Subject: Mini shopping cart for the desk

Hello,

We sell office gifts, and our customers keep asking for a miniature supermarket cart in bright wire that holds pens, clips, wrapped sweets or cosmetics. It should work like the real thing. It rolls, the rear gate swings, the child seat folds out, and one cart pushes nose first into the back of the next, because shops will show them in rows. We expect to sell 200,000 a year.

It has to fit our gift box, which measures 130 mm long, 95 mm wide and 135 mm high inside. For postage the cart may weigh 110 g at most. It should carry 0.8 kg spread over the basket without bending, and a 15 mm sweet must not drop out. People push it with finger and thumb, so allow 10 N on the handle and 5 N on the gate and the seat. The gate should open at least 90 degrees and fall shut by itself. The opened seat should lie within 10 degrees of level. All four wheels should touch the desk.

We want the handle and the seat in our blue, and a flat place at the front, at least 30 by 15 mm, for a printed logo. Some carts will live on a bathroom shelf, so they must not rust there. No wire end may scratch a hand.

Our target is a factory cost of 2.50 dollars. The maker is a wire-goods shop. Its wire bender takes wire up to 3 mm, nothing with plastic on it may go through its plating line, and its benches have hand presses but no stations for screws or glue.

Please send us a proposal.

Kind regards,
Purchasing, office gifts

## Design

**A basket that tapers**

The box leaves me 130 x 95 x 135 mm, and the nesting decides the plan view. The nose of one cart must enter the back of the next, so basket and undercarriage both narrow forward. I make the rim 72.8 mm wide at the rear and 51.6 at the front, on wire centres, and 98 long. The floor rises 5.5 degrees toward the front and the rim falls by the same angle.

For the mesh I first consider a flat welded mat, folded up into a box. With tapered sides it needs cut-out corners, and each cut leaves wire ends where a hand goes. Separate bent wires avoid that. Seven U-shaped ribs form the floor and both sides, and five L-shaped wires run under them and rise as the front wall. Two U-shaped belts tie the outside together, and the rim closes the top.

The ribs sit at 11.75 mm pitch, which leaves 10.2 mm between them. Five ribs over the same 70.5 mm would leave 16 mm and lose a 15 mm sweet. The floor wires are 11.8 mm apart at the rear and have to close in with the taper, to 9.7 at the front and 8.8 at the top of the front wall.

Mesh wire is 1.6 mm. In 2.0 mm the ribs and floor wires alone would add 13 g and take the cart from 98 to 111 g, over the postage limit. Belts, handle frame and gate frame are 1.8 mm, the rim and the gate's stops 2.0 and the undercarriage 2.5, all within the bender's 3 mm. All wire is mild steel, reckoned as S235, which yields at 235 MPa.

**Carrying 0.8 kg**

The undercarriage is one wire loop. Two rails run along the wheels, curl up behind the rear axle and cross under the floor. A separate bridge stands on the rails and carries the floor near its middle. The rear stays open between the rails, where the next cart comes in.

The worst load is all 8 N heaped over the front axle, 20 mm ahead of the bridge. The five floor wires share 8 x 20 = 160 N·mm. With a section modulus of 0.40 mm³ each, that is about 80 MPa. The bridge then presses on the rails with 11.4 N, and each rail sees about 60 MPa between its wheels. Heaped at the rear instead, the load bends the curled ends to 4 N x 17.6 mm / 1.53 mm³ = 46 MPa.

**Wheels**

Swivelling castors would look right, but they need four more pivots and plates per cart, 800,000 of each a year, and a castor that swings out blocks the nesting. The cost target settles it: four fixed forks, welded along the rails. They therefore toe in by 7.5 degrees with the taper. At a friction of 0.3 that costs 0.3 x sin 7.5° = 4% of the weight as drag, which a finger does not notice.

Forks are folded from 0.8 mm DC01 sheet in a progressive die. The wheels are black polypropylene, 13 mm across. Their 5.2 mm hubs run in 5.7 mm gaps on 2.5 mm rivets. The wheels are fed through the bore, which is then drilled out, so no gate mark touches the desk or a cheek.

**A gate that shuts itself**

A spring or a latch would be one more piece to fit. Instead, the gate hangs by two curled eyes on the rim's rear run, and its foot rests in front of the first rib. That holds it 18 degrees off plumb, foot forward, so its own weight presses it shut. Goods in the basket press it against the same rib.

Left to swing, the gate would go 164 degrees, up to the handle bar. It falls shut only from up to about 145, so it would lean there and stay up. Two 13 mm stops of straight wire, one welded inside each handle arm, therefore catch the gate's legs at 110 degrees.

The seat hangs on the gate's middle cross wire, and a wire seat back stands on the lowest, hinged by two eyes. When the back is tipped forward 40 degrees, its lower cross wire slides along runners under the seat, lifts it and stops against a lip. One finger movement opens both. Lip, plate and pads together are 7.4 mm deep and the gap between the back's two cross wires is 6.8, so the seat cannot slip out between them.

**Blue parts after plating**

The body is plated bright after welding, so every plastic part must go onto a finished, closed frame without screws or glue. For the handle I weigh two half shells round a wire bar against a moulded bar between two caps. The shells put a seam under the thumb. With caps, each arm of the handle frame turns in a hairpin at its top. A cap presses over it, and the bar's tip reaches 1.2 mm into the loop and locks the cap down.

The bar is 4.4 mm thick and 60.6 mm long between its collars. A push of 10 N at its middle gives 10 x 60.6 / 4 / 8.4 = 18 MPa, which polypropylene stands, as it yields at 25 MPa or more. The logo panel snaps onto the second and fourth front wires with four clips, whose 1.3 mm mouths hold the 1.6 mm wire. All blue parts are moulded in polypropylene. No finished parts are bought, only wire, sheet and granulate.

**Order of work**

1. Weld ribs to floor wires, then add belts, rim, handle frame and the gate's two stops.
2. Weld bridge and forks to the chassis loop in a levelling jig, then weld the basket on.
3. Weld gate and seat back with their eyes open. Plate body, gate and back separately.
4. Close the back's eyes on the gate and the gate's eyes on the rim.
5. Rivet the wheels in, then snap on seat and panel.
6. Put the caps on the bar and press them on, one side at a time.

**Check against the brief**

- Box: met, 118 x 85 x 121 mm over panel and caps.
- Mass: met, 98 g.
- 0.8 kg spread over the basket: met by calculation, about 80 MPa at most. I allow 10 N for margin, which would give about 100 MPa. Heaped against the front wall the load tips the cart, because the wall's foot stands 15 mm ahead of the front axle. Spread over the 88 mm floor, as the brief asks, its middle lies 88 / 2 - 15 = 29 mm behind that axle and the cart stands, so I leave the wheels where they are.
- 15 mm sweet: met. The widest openings, at the top of the front corners, are about 13 mm.
- Pens and clips: missed for paper clips. A common one is narrower than the 10.2 mm openings in the floor and drops through, and a slim pen can too. They can also slip out between the ribs at the sides and under the gate's low wire. The floor needs a thin inlay with a low raised edge, clear of the gate's swing and of the next cart, for which the postage limit leaves 110 - 98 = 12 g. It isn't in the model yet.
- 10 N on the handle: to be tested. I estimate that the wires bend for good at about 16 N.
- 5 N on gate and seat: missed by calculation at the gate's stops, otherwise to be tested. The back's two legs see 5 x 33.2 / 2 / 0.57 = 145 MPa. The weakest case is the gate pushed at its foot against the stops, which meet its legs 9.3 mm from the pivot. The legs see 5 x 39.5 / 2 / 0.57 = 173 MPa, and each stop takes 5 x 48.8 / 9.3 / 2 = 13 N. At 10 mm from the handle arm that makes 13 x 10 / 0.79 = 165 MPa in the stop and up to 13 x 10 / 0.57 = 228 MPa in the arm, barely under yield. The push also twists each stop on its weld, a spot about 1.4 mm across. That makes 13 x 10 / 0.54 = 241 MPa in shear, where this steel yields at 235 / 1.73 = 136, so the stops start to turn at about 3 N. Before release each stop needs a tail of about 7 mm, bent down along the arm and welded to it at its end as well. The arm has only 3% in hand and must be reckoned again with that tail. The model still has the straight stops.
- Gate: met by calculation. It opens 110 degrees, so 90 is met, and the stops hold it 35 degrees short of the 145 or so from which it still falls shut.
- Seat: met, 6 degrees nose-down, and about 8 with the play in the hinges.
- Four wheels on the desk: to be tested. It depends on the levelling jig.
- Nesting: to be tested. The front wheels pass between the next cart's rear ones with about 0.9 mm a side.
- Blue handle and seat: both are moulded in blue, but the shade is open until the buyer names the colour number.
- Logo: met, a flat field of about 36 x 16.9 mm inside the border lines.
- Rust: to be tested. The plate may craze where the eyes are closed after plating, and rust would start there. The same goes for the rivets' rolled tails. The plate's thickness is not set yet and must be chosen for damp rooms before that test.
- Wire ends: chamfered 0.2 mm, to be tested by hand, first of all the free ends of the gate's stops above the rim.
- Cost: not costed, so the 2.50 dollars are not shown. Material, tools, plating and bench time have to be added up before release. Fixed forks, a gate without spring or latch, and snapped and pressed plastics serve it.

The toe-in also means that the cart will not coast on a grippy mat. Whether it then still rolls enough like the real thing is a question for the buyer. If not, the forks must be welded on pointing straight ahead, and the nesting gap worked out afresh.

design.py (build123d, millimetres) builds the pieces and their assembly, and ends with product, the parts list, where each made piece names the folder of its shop programs. Its other words: bodies: what moves as one, the first standing still; joins: how the copies of a body hold; joints: a tree, each at 0 in the pose drawn; holds_by: the pair that keeps a setting, or hand, or load; stops: copies that meet at the end of a range; followers: pushed along until they touch; rolls: how it runs on the floor; order: each copy with the way it comes from, and how far; show: about six seconds of the product at work; set: formed after fitting; slack: loose by nature, but captive; along: threaded on before the wire is fixed; seat: steadied by a rider; carries: the load of its use; yearly: how many are made in a year; spec: the ratings, loads, sizes and flows of such a product; turn: leaves its place by turning.

FILE: design.py
"""Miniature shopping cart: welded wire basket and chassis, swinging gate, folding child seat."""
from math import acos, asin, atan2, ceil, cos, degrees, hypot, radians, sin, tan

from build123d import *


# Wire diameters
MESH_D, BELT_D, FRAME_D, RIM_D, CHASSIS_D = 1.6, 1.8, 1.8, 2.0, 2.5
SET_DOWN = 0.3  # crossed wires sink into each other at a resistance weld
BUTT_GAP = 0.04  # the rim and the chassis are butt welded shut; their seams are drawn as gaps
END_CHAMFER = 0.2
BEND_R, RIM_R, CHASSIS_R = 3, 3.5, 4.5

# Wheels, forks and axle rivets; the rear axles are at y = 0
WHEEL_D, TREAD_W, TREAD_R, TYRE_T, WHEEL_DRAFT = 13, 4.6, 0.6, 1.6, 3
WEB_T, HUB_D, HUB_W, WHEEL_BORE = 2, 5.5, 5.2, 2.8
WHEELBASE = 76.5
FORK_T, FORK_W, FORK_L, FORK_H, FORK_BEND_R, CHEEK_R, FORK_HOLE = 0.8, 7.3, 10.5, 11.2, 0.6, 3.8, 2.75
RIVET_D, HEAD_D, HEAD_RIM, HEAD_H, TAIL_D, TAIL_H, TAIL_R = 2.5, 6.2, 0.4, 1.1, 3.8, 0.6, 0.45
TAIL_BORE, TAIL_DEPTH = 1.7, 1

# Chassis and middle support; _AT is a distance along the floor from its rear end
TRACK, RAIL_TAPER = 63.6, 7.5
NOSE_Y, HEEL_Y, KNEE_Z, KNEE_W, BRIDGE_W, BRIDGE_AT = 83.5, -7.5, 32.5, 67.2, 70.5, 6
SUPPORT_AT, SUPPORT_W = 53, 52.5
SUPPORT_HEEL_Y, SUPPORT_TOE_Y, SUPPORT_KNEE_Z = 46, 59, 34

# Basket: the floor rises, the rim falls and the front wall leans by the same slope
SLOPE = 5.5
FLOOR_Y, FLOOR_Z, FLOOR_L, WALL_H = 4, 41.8, 88, 29.8
FLOOR_WIRES, PITCH_REAR, PITCH_FRONT, PITCH_TOP = 5, 11.8, 9.7, 8.8
RIBS, RIB_FIRST, RIB_LAST = 7, 11.5, 82
OVERHANG, RIB_OVERHANG = 1.1, 0.7  # of a wire's end past its last crossing
LOWER_Z, LOWER_L, LOWER_FRONT_W, LOWER_REAR_W = 64.4, 95, 50.5, 67.5
UPPER_L, UPPER_FRONT_W, UPPER_REAR_W = 103, 52, 74.2
RIM_L, RIM_PROUD, FLASH_D, FLASH_L = 98, 0.8, 2.3, 0.4
RIM_REAR_R = 6.5  # these corners begin at the gate's eyes, and keep the gate from sliding into the ribs
CHASSIS_SEAM_X = PITCH_REAR / 2  # midway between two floor wires, its flash dressed off

# Handle
HANDLE_BASE_W, HANDLE_BASE_AT, HAIRPIN_X = 69, 1.2, 38.9
POST_AT, STAY_UPPER_AT, STAY_LOWER_AT = 1, 13.5, 16.5  # crossings, from the belts' tails
STAY_TAIL = 6
BAR_Y, BAR_Z, BAR_D, BAR_FREE = -12.5, 114.8, 4.4, 60.6
CAP_R, CAP_T, CAP_L, CAP_SKEW, CAP_EDGE_R, CAP_DRAFT, HANDLE_W = 6.2, 6.8, 9.7, 16, 0.9, 2, 85
COLLAR_D, COLLAR_CHAMFER = 7.6, 1.1
SOCKET_D, SOCKET_L, BAR_CHAMFER = 4.35, 5, 0.2
RING_D, RING_R, RINGS_AT = 4.6, 0.4, (1.5, 3.5)  # crush rings on the bar's ends
PIN_D, PIN_FLAT, PIN_PLAY, PIN_CATCH = 4, 1.4, 0.1, 1.2  # the bar's keyed tips reach into the hairpins' loops
GRIP, GRIP_W = 0.2, 3  # interference and width of the ribs that steady each cap on its hairpin

# Gate and seat back; places are measured from the pin that each hangs on
EYE_PLAY, EYE_CURL, OPEN_CURL, EYE_TAIL = 0.3, 225, 180, 2.2
GATE_H, GATE_EYES_W, GATE_FOOT_W = 48.8, 59.5, 48.5
GATE_TOP_AT, GATE_SEAT_AT, GATE_LOW_AT = 6, 17, 37
GATE_UPRIGHTS, GATE_PITCH_TOP, GATE_PITCH_LOW, GATE_UPRIGHT_L = 4, 10.4, 9.4, 33.5
BACK_H, BACK_EYES_W, BACK_TOP_W, BACK_WIRE_L = 48.5, 44, 42, 45
BACK_LOW_AT, BACK_HIGH_AT = 15.3, 23.7
BACK_UPRIGHTS, BACK_PITCH, BACK_UPRIGHT_L = 3, 9.5, 27
BACK_SWING = 40  # up to the seat's lip
STOP_DROP, STOP_L = 1.5, 13  # the gate's stops: their crossing, below the stay's kink, and their length

# Seat
SEAT_W, SEAT_T, SEAT_EDGE_R, SEAT_REAR, SEAT_FRONT, SEAT_HANG = 31.2, 1.4, 1.2, 1.1, 18, 18
KNUCKLE_W, KNUCKLE_X, KNUCKLE_R = 7.4, 10, 2.3
LIP_T, LIP_H, NOTCH_W, NOTCH_H = 1.8, 5.3, 6, 3  # the lip is deep enough to keep the seat on the back's wire
KNUCKLE_BORE, KNUCKLE_MOUTH, JAW_H = 1.9, 1.3, 1.6  # the jaws end flush with the gate's uprights
RUNNER_T, RUNNER_START, SEAT_TILT = 1.4, 3, 6  # gussets of the lip, which lift the seat to near level
PAD_H, PAD_L, PAD_RAMP = 0.7, 4.5, 2  # raised ends of its top, under the back's high wire
DISH_W, DISH_L, DISH_R, DISH_DEPTH = 21, 8, 3.5, 0.2  # hollow in its top

# Front panel
PANEL_TOP_W, PANEL_FOOT_W, PANEL_H, PANEL_TOP = 46.5, 44.5, 25.5, 29.5
CLIP_ROWS, CLIP_W, CLIP_L, CLIP_H = (7.5, 25), 3.8, 3, 4.4  # jaws slim enough to spring under a thumb
MARK_W, MARK_L, MARK_DEPTH = 6.4, 5.2, 0.1  # hairline that the mould's inserts leave round each clip
PANEL_T, PANEL_EDGE_R, CLIP_BORE, CLIP_MOUTH = 2.5, 0.6, 1.75, 1.3
CLIP_PULL = 0.25  # the bores lie short of the wires, so that the jaws draw the panel against the belts
BORDERS, BORDER_CORNER, BORDER_W, BORDER_DEPTH = (2, 3.8), 2, 0.5, 0.2  # moulded lines on its face

# All mouldings
DRAFT, ROOT_R, LEAD_IN = 1, 0.4, 20


def crossing(a, b):
    """Distance between the centres of two wires that are welded across each other."""
    return (a + b) / 2 - SET_DOWN


def point(place, x=0, y=0, z=0):
    return (place * Pos(x, y, z)).position


def flipped(points):
    """The other side of a symmetric wire."""
    return [Vector(-p.X, p.Y, p.Z) for p in map(Vector, reversed(points))]


def rail_x(y):
    return TRACK / 2 - y * tan(radians(RAIL_TAPER))


# Where the wires lie
RAIL_Z = WHEEL_D / 2 + FORK_H + CHASSIS_D / 2
FLOOR = Pos(0, FLOOR_Y, FLOOR_Z) * Rot(X=SLOPE)
WALL = FLOOR * Pos(Y=FLOOR_L) * Rot(X=-2 * SLOPE)
MESH_GAP, BELT_GAP = crossing(MESH_D, MESH_D), crossing(MESH_D, BELT_D)
UPPER = WALL * Pos(0, BELT_GAP, WALL_H)
LOWER = Pos(point(WALL * Pos(Y=BELT_GAP), z=(LOWER_Z - WALL.position.Z) / cos(radians(SLOPE))))
RIM = UPPER * Pos(0, RIM_PROUD, (BELT_D + RIM_D) / 2)
UPPER_SIDE = [Vector(UPPER_FRONT_W / 2, 0), Vector(UPPER_REAR_W / 2, -UPPER_L)]
LOWER_SIDE = [Vector(LOWER_FRONT_W / 2, 0), Vector(LOWER_REAR_W / 2, -LOWER_L)]
UPPER_AXIS, LOWER_AXIS = (Axis(point(place, *tail), point(place, *corner) - point(place, *tail))
                          for place, (corner, tail) in ((UPPER, UPPER_SIDE), (LOWER, LOWER_SIDE)))
RIB_PITCH = (RIB_LAST - RIB_FIRST) / (RIBS - 1)
RIB_PLACES = [FLOOR * Pos(0, RIB_FIRST + k * RIB_PITCH, MESH_GAP) * Rot(X=90) for k in range(RIBS)]
PANEL = WALL * Pos(Y=BELT_GAP + BELT_D / 2) * Rot(X=-90) * Rot(Z=180)
CLIP_FAN = degrees(atan2(PITCH_FRONT - PITCH_TOP, WALL_H))
CLIP_PLACES = [Pos(X=side * PITCH_FRONT) * Rot(Z=side * CLIP_FAN) * Pos(Y=y) for side in (1, -1) for y in CLIP_ROWS]
# The forks lie along the rails, with the rivets' heads outside
FORK_PLACES = [Pos(side * rail_x(y), y, WHEEL_D / 2) * Rot(Z=side * RAIL_TAPER + 90 - side * 90)
               for y in (0, WHEELBASE) for side in (1, -1)]
AXLE = Rot(Y=90)


def floor_wire_place(k):
    """The floor wires close in toward the front and up the front wall."""
    corner = point(WALL, k * PITCH_FRONT)
    along, up = corner - point(FLOOR, k * PITCH_REAR), point(WALL, k * PITCH_TOP, 0, WALL_H) - corner
    return Location(Plane(corner, x_dir=along, z_dir=along.cross(up)))


def handle_leg(lower_at, upper_at):
    """Where a leg of the handle frame crosses the lower belt, and where it bends back above the upper one."""
    low, high = (belt.position + belt.direction * at + (crossing(BELT_D, FRAME_D) / belt.direction.Y, 0, 0)
                 for belt, at in ((LOWER_AXIS, lower_at), (UPPER_AXIS, upper_at)))
    return low, low + (high - low) * ((HAIRPIN_X - low.X) / (high.X - low.X))


def hairpin_lean(kink, side):
    """Backward lean of the hairpin's leg that runs from a kink to the bend round the bar's axis."""
    back, up = kink.Y - BAR_Y, BAR_Z - kink.Z
    return degrees(atan2(back, up) + side * asin(BEND_R / hypot(back, up)))


POST_KNEE, POST_KINK = handle_leg(POST_AT, POST_AT)
STAY_CROSS, STAY_KINK = handle_leg(STAY_LOWER_AT, STAY_UPPER_AT)
HAIRPIN_TAPER = (hairpin_lean(STAY_KINK, -1) - hairpin_lean(POST_KINK, 1)) / 2
HANDLE = Pos(0, BAR_Y, BAR_Z) * Rot(X=hairpin_lean(POST_KINK, 1) + HAIRPIN_TAPER)

# The gate hangs on the rim, and its foot rests against the first rib
GATE_EYE_R, BACK_EYE_R = ((pin + EYE_PLAY + FRAME_D) / 2 for pin in (RIM_D, MESH_D))
GATE_WIRE_Y, BACK_WIRE_Y = (r + crossing(FRAME_D, MESH_D) for r in (GATE_EYE_R, BACK_EYE_R))
GATE_PIN = point(RIM, y=-RIM_L)
TO_RIB, GATE_REACH = RIB_PLACES[0].position - GATE_PIN, hypot(GATE_H, GATE_EYE_R)
GATE_LEAN = degrees(atan2(TO_RIB.Y, -TO_RIB.Z) - atan2(GATE_EYE_R, GATE_H) + acos(
    (TO_RIB.length ** 2 + GATE_REACH ** 2 - ((MESH_D + FRAME_D) / 2) ** 2) / (2 * TO_RIB.length * GATE_REACH)))
GATE = Pos(GATE_PIN) * Rot(X=GATE_LEAN)

# A short wire across the front of each stay stops the gate's legs, well before the gate would tip over
STAY_WAY = (STAY_CROSS - STAY_KINK).normalized()
STOP = STAY_KINK + STAY_WAY * STOP_DROP + Vector(1, 0, 0).cross(STAY_WAY).normalized() * crossing(RIM_D, FRAME_D)
STOP_PLACES = [Pos(side * (STOP.X + OVERHANG - STOP_L / 2), STOP.Y, STOP.Z) for side in (1, -1)]
TO_STOP = STOP - GATE_PIN
GATE_SWING = degrees(atan2(TO_STOP.Z, TO_STOP.Y) + acos(
    (GATE_EYE_R + (FRAME_D + RIM_D) / 2) / hypot(TO_STOP.Y, TO_STOP.Z))) - GATE_LEAN

# Folded, the back's low wire lies on the gate's uprights, and the seat rests against that wire
BACK_FOLD = degrees(asin((BACK_WIRE_Y + SET_DOWN) / hypot(BACK_WIRE_Y, BACK_LOW_AT)))
BACK = GATE * Pos(0, GATE_WIRE_Y, -GATE_LOW_AT) * Rot(X=180 - BACK_FOLD)
SEAT = GATE * Pos(0, GATE_WIRE_Y, -GATE_SEAT_AT) * Rot(X=SEAT_HANG - 90)
SEAT_SWING = 90 - GATE_LEAN - SEAT_HANG - SEAT_TILT


def wire_under_seat(back, seat):
    """Where the back's low wire lies in the seat's side view, with both swung open by these angles."""
    at = point((SEAT * Rot(X=seat)).inverse() * BACK * Rot(X=-back), 0, BACK_WIRE_Y, -BACK_LOW_AT)
    return Vector(at.Y, at.Z)


def gate_upright_place(k):
    top, low = (Vector(k * pitch, GATE_WIRE_Y - MESH_GAP, -at)
                for pitch, at in ((GATE_PITCH_TOP, GATE_TOP_AT), (GATE_PITCH_LOW, GATE_LOW_AT)))
    return GATE * Location(Plane(top + (low - top).normalized() * (GATE_UPRIGHT_L / 2 - OVERHANG), x_dir=low - top, z_dir=(0, 1, 0)))


def back_upright_place(k):
    low = Vector(k * BACK_PITCH, BACK_WIRE_Y + MESH_GAP, -BACK_HIGH_AT)
    top = Vector(k * BACK_PITCH, BACK_EYE_R + crossing(FRAME_D, MESH_D), -BACK_H)
    return BACK * Location(Plane(low + (top - low).normalized() * (BACK_UPRIGHT_L / 2 - OVERHANG), x_dir=top - low, z_dir=(1, 0, 0)))


def centred(count):
    """Places in a row about the middle, in pitches."""
    return [k - (count - 1) / 2 for k in range(count)]


# Centre lines of the wires
def bent_line(points, radius):
    with BuildLine() as path:
        FilletPolyline(*points, radius=radius)
    return path.wire()


def straight_line(length):
    return Wire([Edge.make_line((-length / 2, 0), (length / 2, 0))])


def rib_line(number):
    """A U square to the floor, with its legs inside both belts."""
    rib = Plane(RIB_PLACES[number - 1])
    low, high = (rib.to_local_coords(rib.intersect(belt)) - (BELT_GAP / belt.direction.Y, 0) for belt in (LOWER_AXIS, UPPER_AXIS))
    way = (high - low).normalized()
    leg = [low - way * (low.Y / way.Y), high + way * RIB_OVERHANG]
    return bent_line(flipped(leg) + leg, BEND_R)


def floor_wire_line():
    up = Vector(WALL_H + OVERHANG, 0).rotate(Axis.Z, 90 - 2 * SLOPE)
    return bent_line([(-FLOOR_L, 0), (0, 0), up], BEND_R)


def belt_line(side):
    return bent_line(flipped(side) + side, RIM_R)


def rim_line():
    """A loop that lies on the upper belt, butt welded at the front."""
    corner, tail = UPPER_SIDE
    side = [corner + (tail - corner) * ((back - RIM_PROUD) / UPPER_L) - ((RIM_D - BELT_D) / 2, RIM_PROUD) for back in (0, RIM_L)]
    half = [Vector(BUTT_GAP / 2, 0), *side]
    return bent_line(half + flipped(half), [RIM_R, RIM_REAR_R, RIM_REAR_R, RIM_R])


def handle_frame_line():
    """Across the floor, up as a post to a hairpin inside each cap, and down again as a stay."""
    base = point(FLOOR, HANDLE_BASE_W / 2, HANDLE_BASE_AT, crossing(MESH_D, FRAME_D))
    apex = point(HANDLE, HAIRPIN_X, 0, BEND_R / sin(radians(HAIRPIN_TAPER)))  # of the hairpin
    tip = STAY_CROSS + (STAY_CROSS - STAY_KINK).normalized() * STAY_TAIL
    arm = [base, POST_KNEE, POST_KINK, apex, STAY_KINK, tip]
    return bent_line(flipped(arm) + arm, BEND_R)


def chassis_line():
    """A tapered loop that curls up at the rear, butt welded under the floor."""
    start, end, corner = (point(FLOOR, x, BRIDGE_AT, -crossing(MESH_D, CHASSIS_D))
                          for x in (CHASSIS_SEAM_X + BUTT_GAP / 2, CHASSIS_SEAM_X - BUTT_GAP / 2, BRIDGE_W / 2))
    side = [corner, (KNEE_W / 2, HEEL_Y, KNEE_Z), *((rail_x(y), y, RAIL_Z) for y in (HEEL_Y, NOSE_Y))]
    return bent_line([start, *side, *flipped(side), end], CHASSIS_R)


def support_line():
    """A bridge under the floor, with its feet along the rails."""
    leg = [point(FLOOR, SUPPORT_W / 2, SUPPORT_AT, -crossing(MESH_D, CHASSIS_D)),
           (rail_x(SUPPORT_HEEL_Y), SUPPORT_HEEL_Y, SUPPORT_KNEE_Z),
           *((rail_x(y), y, RAIL_Z + CHASSIS_D) for y in (SUPPORT_HEEL_Y, SUPPORT_TOE_Y))]
    return bent_line(flipped(leg) + leg, CHASSIS_R)


def hooked_line(eyes_w, bar_w, height, eye_r, curl):
    """A U that hangs from the x axis by two eyes. Less curl leaves the eyes open."""
    neck, corner = Vector(eyes_w / 2, eye_r, 0), Vector(bar_w / 2, eye_r, -height)
    eye = Plane(neck, x_dir=neck - corner, z_dir=(neck - corner).cross(Vector(0, -1, 0)))
    with BuildLine(eye) as hook:
        arc = JernArc((0, 0), (1, 0), eye_r, curl)
        PolarLine(arc @ 1, EYE_TAIL + eye_r * radians(EYE_CURL - curl), curl)
    hoop = bent_line(flipped([corner, neck]) + [corner, neck], BEND_R)
    return Wire([*hook.line.mirror(Plane.YZ).edges(), *hoop.edges(), *hook.edges()])


def gate_frame_line(curl=EYE_CURL):
    return hooked_line(GATE_EYES_W, GATE_FOOT_W, GATE_H, GATE_EYE_R, curl)


def back_frame_line(curl=EYE_CURL):
    return hooked_line(BACK_EYES_W, BACK_TOP_W, BACK_H, BACK_EYE_R, curl)


def gate_wire_line(at):
    return straight_line(ceil(GATE_EYES_W + (GATE_FOOT_W - GATE_EYES_W) * at / GATE_H + FRAME_D))


# Wire pieces
def wire(line, d, end_chamfer=END_CHAMFER):
    with BuildPart() as piece:
        with BuildSketch(Plane(line @ 0, z_dir=line % 0)):
            Circle(d / 2)
        sweep(path=line)
        if end_chamfer:
            chamfer(piece.faces().filter_by(GeomType.PLANE).edges(), end_chamfer)
    return piece.part


def make_rib(number):
    return wire(rib_line(number), MESH_D)


def make_floor_wire():
    return wire(floor_wire_line(), MESH_D)


def make_lower_belt():
    return wire(belt_line(LOWER_SIDE), BELT_D)


def make_upper_belt():
    return wire(belt_line(UPPER_SIDE), BELT_D)


def make_rim():
    with BuildPart() as rim:
        add(wire(rim_line(), RIM_D, 0))
        with Locations(*(Pos(X=side * (BUTT_GAP + FLASH_L) / 2) * Rot(Y=90) for side in (1, -1))):
            Cylinder(FLASH_D / 2, FLASH_L)  # upset of the butt weld
    return rim.part


def make_handle_frame():
    return wire(handle_frame_line(), FRAME_D)


def make_gate_stop():
    return wire(straight_line(STOP_L), RIM_D)


def make_chassis():
    return wire(chassis_line(), CHASSIS_D, 0)


def make_support():
    return wire(support_line(), CHASSIS_D)


def make_gate_frame(curl=EYE_CURL):
    return wire(gate_frame_line(curl), FRAME_D)


def make_gate_wire(at):
    return wire(gate_wire_line(at), MESH_D)


def make_gate_upright():
    return wire(straight_line(GATE_UPRIGHT_L), MESH_D)


def make_back_frame(curl=EYE_CURL):
    return wire(back_frame_line(curl), FRAME_D)


def make_back_wire():
    return wire(straight_line(BACK_WIRE_L), MESH_D)


def make_back_upright():
    return wire(straight_line(BACK_UPRIGHT_L), MESH_D)


# Wheel set
CHEEK_H = FORK_H - FORK_T - FORK_BEND_R  # from the axle up to the bend
CHEEK_TAPER = degrees(atan2(FORK_L / 2, CHEEK_H) - asin(CHEEK_R / hypot(FORK_L / 2, CHEEK_H)))


def make_fork():
    """A U of sheet about its axle, the x axis."""
    with BuildPart() as fork:
        with BuildSketch(Plane.XZ) as section:
            for inset, mode in ((0, Mode.ADD), (FORK_T, Mode.SUBTRACT)):
                RectangleRounded(FORK_W - 2 * inset, 2 * (FORK_H - inset), FORK_BEND_R + FORK_T - inset, mode=mode)
        extrude(amount=FORK_L / 2, both=True)
        with BuildSketch(Plane.YZ):
            with BuildLine():
                end = CenterArc((0, 0), CHEEK_R, 180 + CHEEK_TAPER, 180 - 2 * CHEEK_TAPER)
                Polyline(end @ 1, (FORK_L / 2, CHEEK_H), (FORK_L / 2, FORK_H), (-FORK_L / 2, FORK_H), (-FORK_L / 2, CHEEK_H), end @ 0)
            make_face()
            Circle(FORK_HOLE / 2, mode=Mode.SUBTRACT)
        extrude(amount=FORK_W, both=True, mode=Mode.INTERSECT)
    return fork.part


def make_wheel():
    """Tread, web and hub, drafted from the middle plane."""
    slope, tyre = tan(radians(WHEEL_DRAFT)), WHEEL_D / 2 - TYRE_T
    with BuildPart() as wheel:
        with BuildSketch(Plane.XZ) as section:
            Polygon((WHEEL_BORE / 2, 0), (WHEEL_D / 2, 0), (WHEEL_D / 2 - slope * TREAD_W / 2, TREAD_W / 2),
                    (tyre, TREAD_W / 2), (tyre - slope * (TREAD_W - WEB_T) / 2, WEB_T / 2),
                    (HUB_D / 2 + slope * (HUB_W - WEB_T) / 2, WEB_T / 2), (HUB_D / 2, HUB_W / 2), (WHEEL_BORE / 2, HUB_W / 2), align=None)
            fillet(section.vertices().sort_by(Axis.X)[-2], TREAD_R)
            fillet(section.vertices().group_by(Axis.Y)[1], ROOT_R)
            mirror(about=Plane.XZ)
        revolve()
    return wheel.part

def make_rivet(tail=0):
    """Semi-tubular rivet, its head on z = 0. With a tail length, the blank before the tail is rolled over."""
    shank, bore, end = RIVET_D / 2, TAIL_BORE / 2, -FORK_W - (tail or TAIL_H)
    rolled = [] if tail else [(TAIL_D / 2, end), (TAIL_D / 2, -FORK_W), (shank, -FORK_W)]
    with BuildPart() as rivet:
        with BuildSketch(Plane.XZ) as section:
            with BuildLine():
                dome = TangentArc((0, HEAD_H), (HEAD_D / 2, HEAD_RIM), tangent=(1, 0))
                Polyline(dome @ 0, (0, TAIL_DEPTH - FORK_W), (bore, TAIL_DEPTH - FORK_W), (bore, end),
                         *(rolled or [(shank, end)]), (shank, 0), (HEAD_D / 2, 0), dome @ 1)
            make_face()
            if rolled:
                fillet(section.vertices().group_by(Axis.Y)[0], TAIL_R)
        revolve()
    return rivet.part


# Blue mouldings
def pin_section(play=0):
    """Section of the bar's tip. Its flat keeps the lead-in downward and both caps in line."""
    with BuildSketch() as section:
        Circle((PIN_D + play) / 2)
        with Locations((0, -PIN_FLAT - play / 2)):
            Rectangle(PIN_D, PIN_D, align=(Align.CENTER, Align.MAX), mode=Mode.SUBTRACT)
    return section.sketch


def make_bar():
    """Each tip pins a cap to its hairpin: sloped below, where the wire rides over it, and square above, where it catches."""
    wire_x = HAIRPIN_X - FRAME_D / 2
    with BuildPart() as bar:
        Cylinder(BAR_D / 2, BAR_FREE + 2 * SOCKET_L, rotation=(0, 90, 0))
        chamfer(bar.edges().filter_by(GeomType.CIRCLE), BAR_CHAMFER)
        with Locations(*((side * (BAR_FREE / 2 + at), 0) for side in (1, -1) for at in RINGS_AT)):
            Torus(RING_D / 2 - RING_R, RING_R, rotation=(0, 90, 0))
        with BuildSketch(Plane.YZ):
            add(pin_section())
        extrude(amount=wire_x + PIN_CATCH, both=True)
        with BuildSketch(Plane.XZ):
            Polygon((wire_x, -PIN_FLAT), (wire_x + PIN_CATCH, -PIN_FLAT), (wire_x + PIN_CATCH, 0), align=None)
            mirror(about=Plane.YZ)
        extrude(amount=PIN_D, both=True, mode=Mode.SUBTRACT)
    return bar.part


def round_top(radius, spread, depth):
    """An outline with a round top about the origin, and flanks that spread downward."""
    with BuildSketch() as outline:
        with BuildLine():
            top = CenterArc((0, 0), radius, spread, 180 - 2 * spread)
            foot = top @ 0 - (top % 0) * depth
            Polyline(top @ 0, foot, (-foot.X, foot.Y), top @ 1)
        make_face()
    return outline.sketch

def hairpin_slot():
    """The room for the hairpin in a cap. A rib on each wall grips the crown of the bend."""
    half, depth = FRAME_D / 2, CAP_L + CAP_R
    land, land_z = half - GRIP / 2, BEND_R - half
    with BuildPart() as slot:
        with BuildSketch(Plane.YZ):
            add(round_top(BEND_R + half, HAIRPIN_TAPER, depth))
        extrude(amount=FRAME_D, both=True)
        with BuildSketch(Plane.XZ):
            with Locations((0, BEND_R + half)):
                Trapezoid(FRAME_D + 2 * depth * tan(radians(DRAFT)), depth, 90 - DRAFT, align=(Align.CENTER, Align.MAX))
        extrude(amount=depth, both=True, mode=Mode.INTERSECT)
        with BuildSketch(Plane.XZ):
            Polygon((FRAME_D, CAP_R), (land, CAP_R), (land, land_z), (FRAME_D, land_z - (FRAME_D - land) / tan(radians(LEAD_IN))), align=None)
            mirror(about=Plane.YZ)
        extrude(amount=GRIP_W / 2, both=True, mode=Mode.SUBTRACT)
    return slot.part


def make_cap(side):
    """The right (1) or left (-1) cap, about the point where the bar's axis meets the hairpin."""
    middle, collar_end, depth = (HANDLE_W - CAP_T) / 2 - HAIRPIN_X, BAR_FREE / 2 - HAIRPIN_X, CAP_L + CAP_R
    with BuildPart() as cap:
        with BuildSketch(Plane.YZ.offset(middle)):
            add(round_top(CAP_R, -DRAFT, depth))
        extrude(amount=CAP_T / 2, both=True)
        with BuildSketch(Plane.XZ):  # draft each way from the parting line
            with Locations((middle, 0)):
                Trapezoid(CAP_T, depth, 90 - DRAFT, align=(Align.CENTER, Align.MIN))
                Trapezoid(CAP_T, depth, 90 - CAP_DRAFT, rotation=180, align=(Align.CENTER, Align.MIN))
        extrude(amount=depth, both=True, mode=Mode.INTERSECT)
        fillet([edge for edge in cap.edges() if abs(edge.tangent_at().Z) > 0.5 or edge.center().Z > CAP_R / 2], CAP_EDGE_R)
        split(bisect_by=Plane(Pos(Z=-CAP_L) * Rot(X=-CAP_SKEW)))
        with BuildSketch(Plane.YZ.offset(collar_end)):
            Circle(COLLAR_D / 2)
        extrude(amount=-collar_end)
        chamfer(cap.edges().sort_by(Axis.X)[0], COLLAR_CHAMFER)
        fillet(cap.edges().filter_by(GeomType.CIRCLE).sort_by(Axis.X)[1], CAP_EDGE_R)
        with BuildSketch(Plane.YZ.offset(collar_end)):
            Circle(SOCKET_D / 2)
        extrude(amount=SOCKET_L, mode=Mode.SUBTRACT)
        with BuildSketch(Plane.YZ):
            add(pin_section(PIN_PLAY))
        extrude(amount=collar_end, mode=Mode.SUBTRACT)
        add(hairpin_slot(), mode=Mode.SUBTRACT)
    return cap.part if side > 0 else mirror(cap.part, Plane.YZ)


def clip_mouth(bore, mouth, reach):
    """Section of a wire's seat in a clip: a bore, and a narrower mouth with a lead-in, toward -y."""
    neck, flare = mouth / 2, mouth / 2 + (reach - bore / 2) * tan(radians(LEAD_IN))
    with BuildSketch() as section:
        Circle(bore / 2)
        Polygon((neck, 0), (-neck, 0), (-neck, -bore / 2), (-flare, -reach), (flare, -reach), (neck, -bore / 2), align=None)
    return section.sketch


def make_seat():
    """About its hinge, the x axis. The back's low wire rides along the runners until it meets the lip.
    Lip and pads together cannot pass between the back's two wires, so the seat cannot be lifted off."""
    under = Plane.XY.offset(KNUCKLE_R - SEAT_T)
    folded, opened = wire_under_seat(0, 0), wire_under_seat(BACK_SWING, SEAT_SWING)
    ramp = (opened - folded).normalized()
    track = Axis(opened + ramp.rotate(Axis.Z, 90) * (MESH_D / 2), ramp)
    lip_y, lip_z = opened.X + MESH_D / 2 - (under.origin.Z - opened.Y) * tan(radians(DRAFT)), under.origin.Z - LIP_H
    pad_y, pad_z = SEAT_FRONT - PAD_L, KNUCKLE_R + PAD_H
    with BuildPart() as seat:
        with BuildSketch(under):  # runners
            with Locations(*((side * (SEAT_W - RUNNER_T) / 2, RUNNER_START) for side in (1, -1))):
                Rectangle(RUNNER_T, lip_y + LIP_T / 2 - RUNNER_START, align=(Align.CENTER, Align.MIN))
        extrude(amount=-LIP_H, taper=DRAFT)
        with BuildSketch(Plane.YZ):
            start, end = (track.intersect(Axis((y, 0), (0, 1))) for y in (0, SEAT_FRONT))
            Polygon(start, (0, -2 * LIP_H), (SEAT_FRONT, -2 * LIP_H), end, align=None)
        extrude(amount=SEAT_W, both=True, mode=Mode.SUBTRACT)
        with BuildSketch(under):  # lip
            with Locations((0, lip_y)):
                Rectangle(SEAT_W, LIP_T, align=(Align.CENTER, Align.MIN))
        extrude(amount=-LIP_H, taper=DRAFT)
        with BuildSketch(Plane.XZ):
            with Locations((0, lip_z)):
                Trapezoid(NOTCH_W, NOTCH_H, 90 - DRAFT, align=(Align.CENTER, Align.MIN))
        extrude(amount=-SEAT_FRONT, mode=Mode.SUBTRACT)
        with BuildSketch(Plane.YZ) as plate:
            with Locations((SEAT_REAR, KNUCKLE_R)):
                Rectangle(SEAT_FRONT - SEAT_REAR, SEAT_T, align=(Align.MIN, Align.MAX))
            fillet(plate.vertices().group_by(Axis.Y)[-1], SEAT_EDGE_R)
        extrude(amount=SEAT_W / 2, both=True)
        fillet(seat.edges().sort_by_distance((0, lip_y, under.origin.Z))[0], ROOT_R)
        with BuildSketch(Plane.YZ.offset(NOTCH_W / 2)) as pad:
            Polygon((pad_y, under.origin.Z), (SEAT_FRONT, under.origin.Z), (SEAT_FRONT, pad_z),
                    (pad_y + PAD_RAMP, pad_z), (pad_y, KNUCKLE_R), align=None)
            fillet(pad.vertices().group_by(Axis.X)[-1].sort_by(Axis.Y)[-1], PAD_H)
        mirror(extrude(amount=(SEAT_W - NOTCH_W) / 2), Plane.YZ)
        with BuildSketch(Plane.YZ.offset(KNUCKLE_X)):  # knuckles
            Circle(KNUCKLE_R)
            Rectangle(KNUCKLE_R, KNUCKLE_R, align=Align.MIN)
            split(bisect_by=Plane.ZX.offset(-JAW_H))
            add(clip_mouth(KNUCKLE_BORE, KNUCKLE_MOUTH, JAW_H), mode=Mode.SUBTRACT)
        mirror(extrude(amount=KNUCKLE_W / 2, both=True), Plane.YZ)
        with BuildSketch(under.offset(SEAT_T)) as dish:
            with Locations((0, RUNNER_START)):
                Rectangle(DISH_W, DISH_L, align=(Align.CENTER, Align.MIN))
            fillet(dish.vertices().group_by(Axis.Y)[-1], DISH_R)
        extrude(amount=-DISH_DEPTH, mode=Mode.SUBTRACT)
    return seat.part


def make_panel():
    """Its back on z = 0 and its clips below; y runs up the front wall."""
    bore_z = BELT_GAP + BELT_D / 2 - CLIP_PULL
    flank = degrees(atan2(PANEL_H, (PANEL_TOP_W - PANEL_FOOT_W) / 2))
    middle = Pos(Y=PANEL_TOP - PANEL_H / 2) * Rot(Z=180)
    with BuildPart() as clip:
        with BuildSketch(Plane.XY.offset(MARK_DEPTH)):
            Rectangle(CLIP_W, CLIP_L)
        extrude(amount=-CLIP_H - MARK_DEPTH, taper=DRAFT)
        with BuildSketch(Plane.XZ):
            Rectangle(CLIP_BORE, 2 * bore_z)
            with Locations((0, -bore_z)):
                add(clip_mouth(CLIP_BORE, CLIP_MOUTH, CLIP_H - bore_z))
        extrude(amount=CLIP_L, both=True, mode=Mode.SUBTRACT)
    with BuildPart() as panel:
        with BuildSketch(middle):
            Trapezoid(PANEL_TOP_W, PANEL_H, flank)
        extrude(amount=PANEL_T, taper=DRAFT)
        fillet(panel.edges().filter_by_position(Axis.Z, 0.1, PANEL_T), PANEL_EDGE_R)
        for inset in BORDERS:
            with BuildSketch(middle * Pos(Z=PANEL_T)) as border:
                Trapezoid(PANEL_TOP_W - 2 * inset, PANEL_H - 2 * inset, flank)
                chamfer(border.vertices(), BORDER_CORNER)
                offset(amount=-BORDER_W, kind=Kind.INTERSECTION, mode=Mode.SUBTRACT)
            extrude(amount=-BORDER_DEPTH, mode=Mode.SUBTRACT)
        with BuildSketch():
            with Locations(CLIP_PLACES):
                Rectangle(MARK_W, MARK_L)
        extrude(amount=MARK_DEPTH, mode=Mode.SUBTRACT)
        with Locations(CLIP_PLACES):
            add(clip.part)
        roots = panel.edges().filter_by_position(Axis.Z, MARK_DEPTH / 2, 2 * MARK_DEPTH)
        fillet([edge for edge in roots if edge.length < MARK_L - ROOT_R], ROOT_R)
    return panel.part


if __name__ == "__main__":
    floor_wire, fork, wheel, rivet = make_floor_wire(), make_fork(), make_wheel(), make_rivet()
    gate_upright, back_wire, back_upright = make_gate_upright(), make_back_wire(), make_back_upright()
    gate_stop = make_gate_stop()
    assembly = Compound(children=[
        Location() * make_chassis(),  # Chassis-1
        Location() * make_support(),  # Support-1
        *[floor_wire_place(k) * floor_wire for k in centred(FLOOR_WIRES)],  # Floor wire
        RIB_PLACES[0] * make_rib(1),  # Rib 1-1
        RIB_PLACES[1] * make_rib(2),  # Rib 2-1
        RIB_PLACES[2] * make_rib(3),  # Rib 3-1
        RIB_PLACES[3] * make_rib(4),  # Rib 4-1
        RIB_PLACES[4] * make_rib(5),  # Rib 5-1
        RIB_PLACES[5] * make_rib(6),  # Rib 6-1
        RIB_PLACES[6] * make_rib(7),  # Rib 7-1
        LOWER * make_lower_belt(),  # Lower belt-1
        UPPER * make_upper_belt(),  # Upper belt-1
        RIM * make_rim(),  # Rim-1
        Location() * make_handle_frame(),  # Handle frame-1
        *[place * gate_stop for place in STOP_PLACES],  # Gate stop
        *[place * fork for place in FORK_PLACES],  # Fork
        *[place * AXLE * wheel for place in FORK_PLACES],  # Wheel
        *[place * AXLE * Pos(Z=FORK_W / 2) * rivet for place in FORK_PLACES],  # Rivet
        GATE * make_gate_frame(),  # Gate frame-1
        GATE * Pos(0, GATE_WIRE_Y, -GATE_TOP_AT) * make_gate_wire(GATE_TOP_AT),  # Gate top wire-1
        GATE * Pos(0, GATE_WIRE_Y, -GATE_SEAT_AT) * make_gate_wire(GATE_SEAT_AT),  # Gate seat wire-1
        GATE * Pos(0, GATE_WIRE_Y, -GATE_LOW_AT) * make_gate_wire(GATE_LOW_AT),  # Gate low wire-1
        *[gate_upright_place(k) * gate_upright for k in centred(GATE_UPRIGHTS)],  # Gate upright
        BACK * make_back_frame(),  # Back frame-1
        *[BACK * Pos(0, BACK_WIRE_Y, -at) * back_wire for at in (BACK_LOW_AT, BACK_HIGH_AT)],  # Back wire
        *[back_upright_place(k) * back_upright for k in centred(BACK_UPRIGHTS)],  # Back upright
        SEAT * make_seat(),  # Seat-1
        PANEL * make_panel(),  # Front panel-1
        HANDLE * make_bar(),  # Handle bar-1
        HANDLE * Pos(X=HAIRPIN_X) * make_cap(1),  # Right cap-1
        HANDLE * Pos(X=-HAIRPIN_X) * make_cap(-1),  # Left cap-1
    ])


def copies(name, count):
    return [f"{name}-{k + 1}" for k in range(count)]


def pieces(names, material, finish):
    return {name: {"folder": name.lower().replace(" ", "_"), "material": material, "finish": finish} for name in names}


def welds(first, second):
    return [[a, b, "weld"] for a in first for b in second]


def way(place, x=0, y=0, z=0):
    return point(place, x, y, z) - place.position


WIRE_STEEL = "mild steel S235"
RIB_NAMES = [f"Rib {k + 1}" for k in range(RIBS)]
RIB_COPIES, FLOOR_COPIES = [f"{name}-1" for name in RIB_NAMES], copies("Floor wire", FLOOR_WIRES)
BELTS, FORKS = ["Lower belt-1", "Upper belt-1"], copies("Fork", 4)
GATE_STOPS = copies("Gate stop", 2)
GATE_WIRES, GATE_BARS = ["Gate top wire-1", "Gate seat wire-1", "Gate low wire-1"], copies("Gate upright", GATE_UPRIGHTS)
BACK_WIRES, BACK_BARS = copies("Back wire", 2), copies("Back upright", BACK_UPRIGHTS)

product = {
    "name": "Miniature shopping cart",
    "yearly": 200000,
    "pieces": {
        **pieces(["Chassis", "Support", "Floor wire", *RIB_NAMES, "Lower belt", "Upper belt", "Rim", "Handle frame", "Gate top wire",
                  "Gate seat wire", "Gate low wire", "Gate upright", "Back wire", "Back upright", "Gate stop"], WIRE_STEEL, "chrome"),
        **pieces(["Fork"], "steel DC01", "chrome"),
        **pieces(["Wheel"], "PP", "#26272b plastic"),
        **pieces(["Seat", "Front panel", "Handle bar", "Right cap", "Left cap"], "PP", "#4f7fdc plastic"),
        "Gate frame": {"folder": "gate_frame", "material": WIRE_STEEL, "finish": "chrome", "set": True},
        "Back frame": {"folder": "back_frame", "material": WIRE_STEEL, "finish": "chrome", "set": True},
        "Rivet": {"folder": "rivet", "material": "cold-heading steel C10C", "finish": "nickel steel", "set": True},
    },
    "bodies": {
        "frame": ["Chassis-1"],
        "gate": ["Gate frame-1", *GATE_WIRES, *GATE_BARS],
        "back": ["Back frame-1", *BACK_WIRES, *BACK_BARS],
        "seat": ["Seat-1"],
        **{f"wheel {k}": [f"Wheel-{k}"] for k in range(1, 5)},
    },
    "joins": [
        # Resistance welds; the butt welds that close the rim and the chassis join no second piece and are left off
        *welds(RIB_COPIES, FLOOR_COPIES + BELTS),
        *welds(FLOOR_COPIES, BELTS + ["Handle frame-1", "Chassis-1", "Support-1"]),
        *welds(["Handle frame-1"], BELTS + ["Rim-1"] + GATE_STOPS),
        *welds(GATE_WIRES, ["Gate frame-1", *GATE_BARS]),
        *welds(["Back frame-1"], BACK_WIRES + BACK_BARS),
        *welds(["Back wire-2"], BACK_BARS),
        # The rim, the support's feet and the forks are spot welded along the lines where they touch; no set-down is drawn
        *welds(["Rim-1"], ["Upper belt-1"]),
        *welds(["Chassis-1"], ["Support-1", *FORKS]),
        *[[f"Rivet-{k}", f"Fork-{k}", "stake"] for k in range(1, 5)],
        *[["Front panel-1", wire_copy, "snap"] for wire_copy in FLOOR_COPIES[1::2]],
        ["Seat-1", "Gate seat wire-1", "snap"],  # snapped on but not fast: it turns in its knuckles
        *[[cap, other, "press"] for cap in ("Right cap-1", "Left cap-1") for other in ("Handle bar-1", "Handle frame-1")],
        ["Handle bar-1", "Handle frame-1", "snap"],
    ],
    "joints": [
        # The gate falls back from up to about 145 degrees, and its stops hold it well short of that
        {"name": "gate", "type": "hinge", "on": "frame", "moves": "gate", "at": GATE_PIN, "axis": [1, 0, 0],
         "range": [0, GATE_SWING], "holds_by": "hand"},
        # The back passes over centre, so its weight holds it at either stop
        {"name": "back", "type": "hinge", "on": "gate", "moves": "back", "at": BACK.position, "axis": [-1, 0, 0],
         "range": [0, BACK_SWING], "holds_by": "hand", "slack": True},  # its eyes float between the legs of the gate frame
        # The range is what the back drives; by hand the seat lifts on until it meets the back's high wire
        {"name": "seat", "type": "hinge", "on": "gate", "moves": "seat", "at": SEAT.position, "axis": [1, 0, 0],
         "range": [0, SEAT_SWING]},
        *[{"name": f"wheel {k}", "type": "hinge", "on": "frame", "moves": f"wheel {k}", "at": place.position,
           "axis": way(place, 1 if place.position.X > 0 else -1)} for k, place in enumerate(FORK_PLACES, 1)],
    ],
    "stops": [
        {"joint": "gate", "at": 0, "between": ["Gate frame-1", "Rib 1-1"]},
        {"joint": "gate", "at": GATE_SWING, "between": ["Gate frame-1", "Gate stop-1"]},
        {"joint": "back", "at": 0, "between": ["Back wire-1", "Gate upright-2"]},
        {"joint": "back", "at": BACK_SWING, "between": ["Back wire-1", "Seat-1"]},
    ],
    "followers": [{"joint": "seat", "between": ["Seat-1", "Back wire-1"], "toward": -1}],
    # The forks are welded along the tapered rails and do not swivel, so the wheels toe in and scrub as the cart runs straight
    "rolls": {"along": [0, 1, 0], "wheels": [[f"wheel {k}", f"Wheel-{k}"] for k in range(1, 5)]},
    "order": [
        {"put": FLOOR_COPIES},
        {"put": RIB_COPIES, "from": way(FLOOR, z=1), "travel": 50},
        {"put": ["Lower belt-1"], "from": [0, 1, 0], "travel": 100},
        {"put": ["Upper belt-1"], "from": way(UPPER, y=1), "travel": 105},
        {"put": ["Rim-1"], "from": [0, 0, 1], "travel": 20},
        {"put": ["Handle frame-1"], "turn": {"at": point(FLOOR, 0, HANDLE_BASE_AT + 1, 13), "axis": [-1, 0, 0], "angle": 16},
         "from": [0, 0, -1], "travel": 85},
        {"put": GATE_STOPS, "from": [0, 1, 0], "travel": 20},
        {"group": "undercarriage", "steps": [
            {"put": ["Chassis-1"]},
            {"put": ["Support-1"], "from": [0, 0, 1], "travel": 30},
            {"put": FORKS, "from": [0, 0, -1], "travel": 20}]},
        {"put": ["@undercarriage"], "from": [0, 0, -1], "travel": 30},
        # Body, gate and back are plated apart when their welds are made; the eyes are closed after that
        {"group": "gate", "steps": [
            {"put": ["Gate frame-1"]},
            {"put": GATE_WIRES, "from": way(GATE, y=1), "travel": 10},
            {"put": GATE_BARS, "from": way(GATE, y=-1), "travel": 10},
            {"group": "back", "steps": [
                {"put": ["Back frame-1"]},
                {"put": BACK_WIRES, "from": way(BACK, y=1), "travel": 10},
                {"put": BACK_BARS, "from": way(BACK, y=1), "travel": 10}]},
            {"put": ["@back"], "turn": {"at": BACK.position, "axis": [-1, 0, 0], "angle": 90 - BACK_FOLD},
             "path": [way(GATE, y=-6), way(GATE, z=4.5), way(GATE, y=20)]}]},
        # The gate slides down along its own slope, between the rim and the stops
        {"put": ["@gate"], "path": [way(GATE, z=7), way(GATE, y=1.2), way(GATE, z=60)]},
        {"put": copies("Wheel", 4), "from": [0, 0, -1], "travel": 15},
        *[{"put": [f"Rivet-{k}"], "from": way(place, 1), "travel": 12} for k, place in enumerate(FORK_PLACES, 1)],
        {"put": ["Seat-1"], "path": [way(SEAT, z=0.6), way(SEAT, y=6, z=18), [0, 0, 40]]},
        {"put": ["Front panel-1"], "from": way(WALL, y=1), "travel": 10},
        {"group": "handle", "steps": [
            {"put": ["Handle bar-1"]},
            {"put": ["Right cap-1"], "from": [1, 0, 0], "travel": 10},
            {"put": ["Left cap-1"], "from": [-1, 0, 0], "travel": 10}]},
        # One side at a time: the cap slides out along the bar while its hairpin passes the tip, and is pressed home again
        {"put": ["@handle"], "from": way(HANDLE, z=1), "travel": 20},
    ],
    "show": [
        {"move": {"roll": 80}, "seconds": 1.5},
        {"move": {"back": BACK_SWING}, "seconds": 1},
        {"move": {"back": 0}, "seconds": 0.8},
        {"move": {"gate": 85}, "seconds": 1.2},
        {"move": {"gate": 0}, "seconds": 0.8},
        {"move": {"roll": 0}, "seconds": 1.2},
    ],
    "carries": [{"on": RIB_COPIES[1:], "newtons": 10}],
    "spec": {"size": [118, 85, 121], "grams": 98},
}
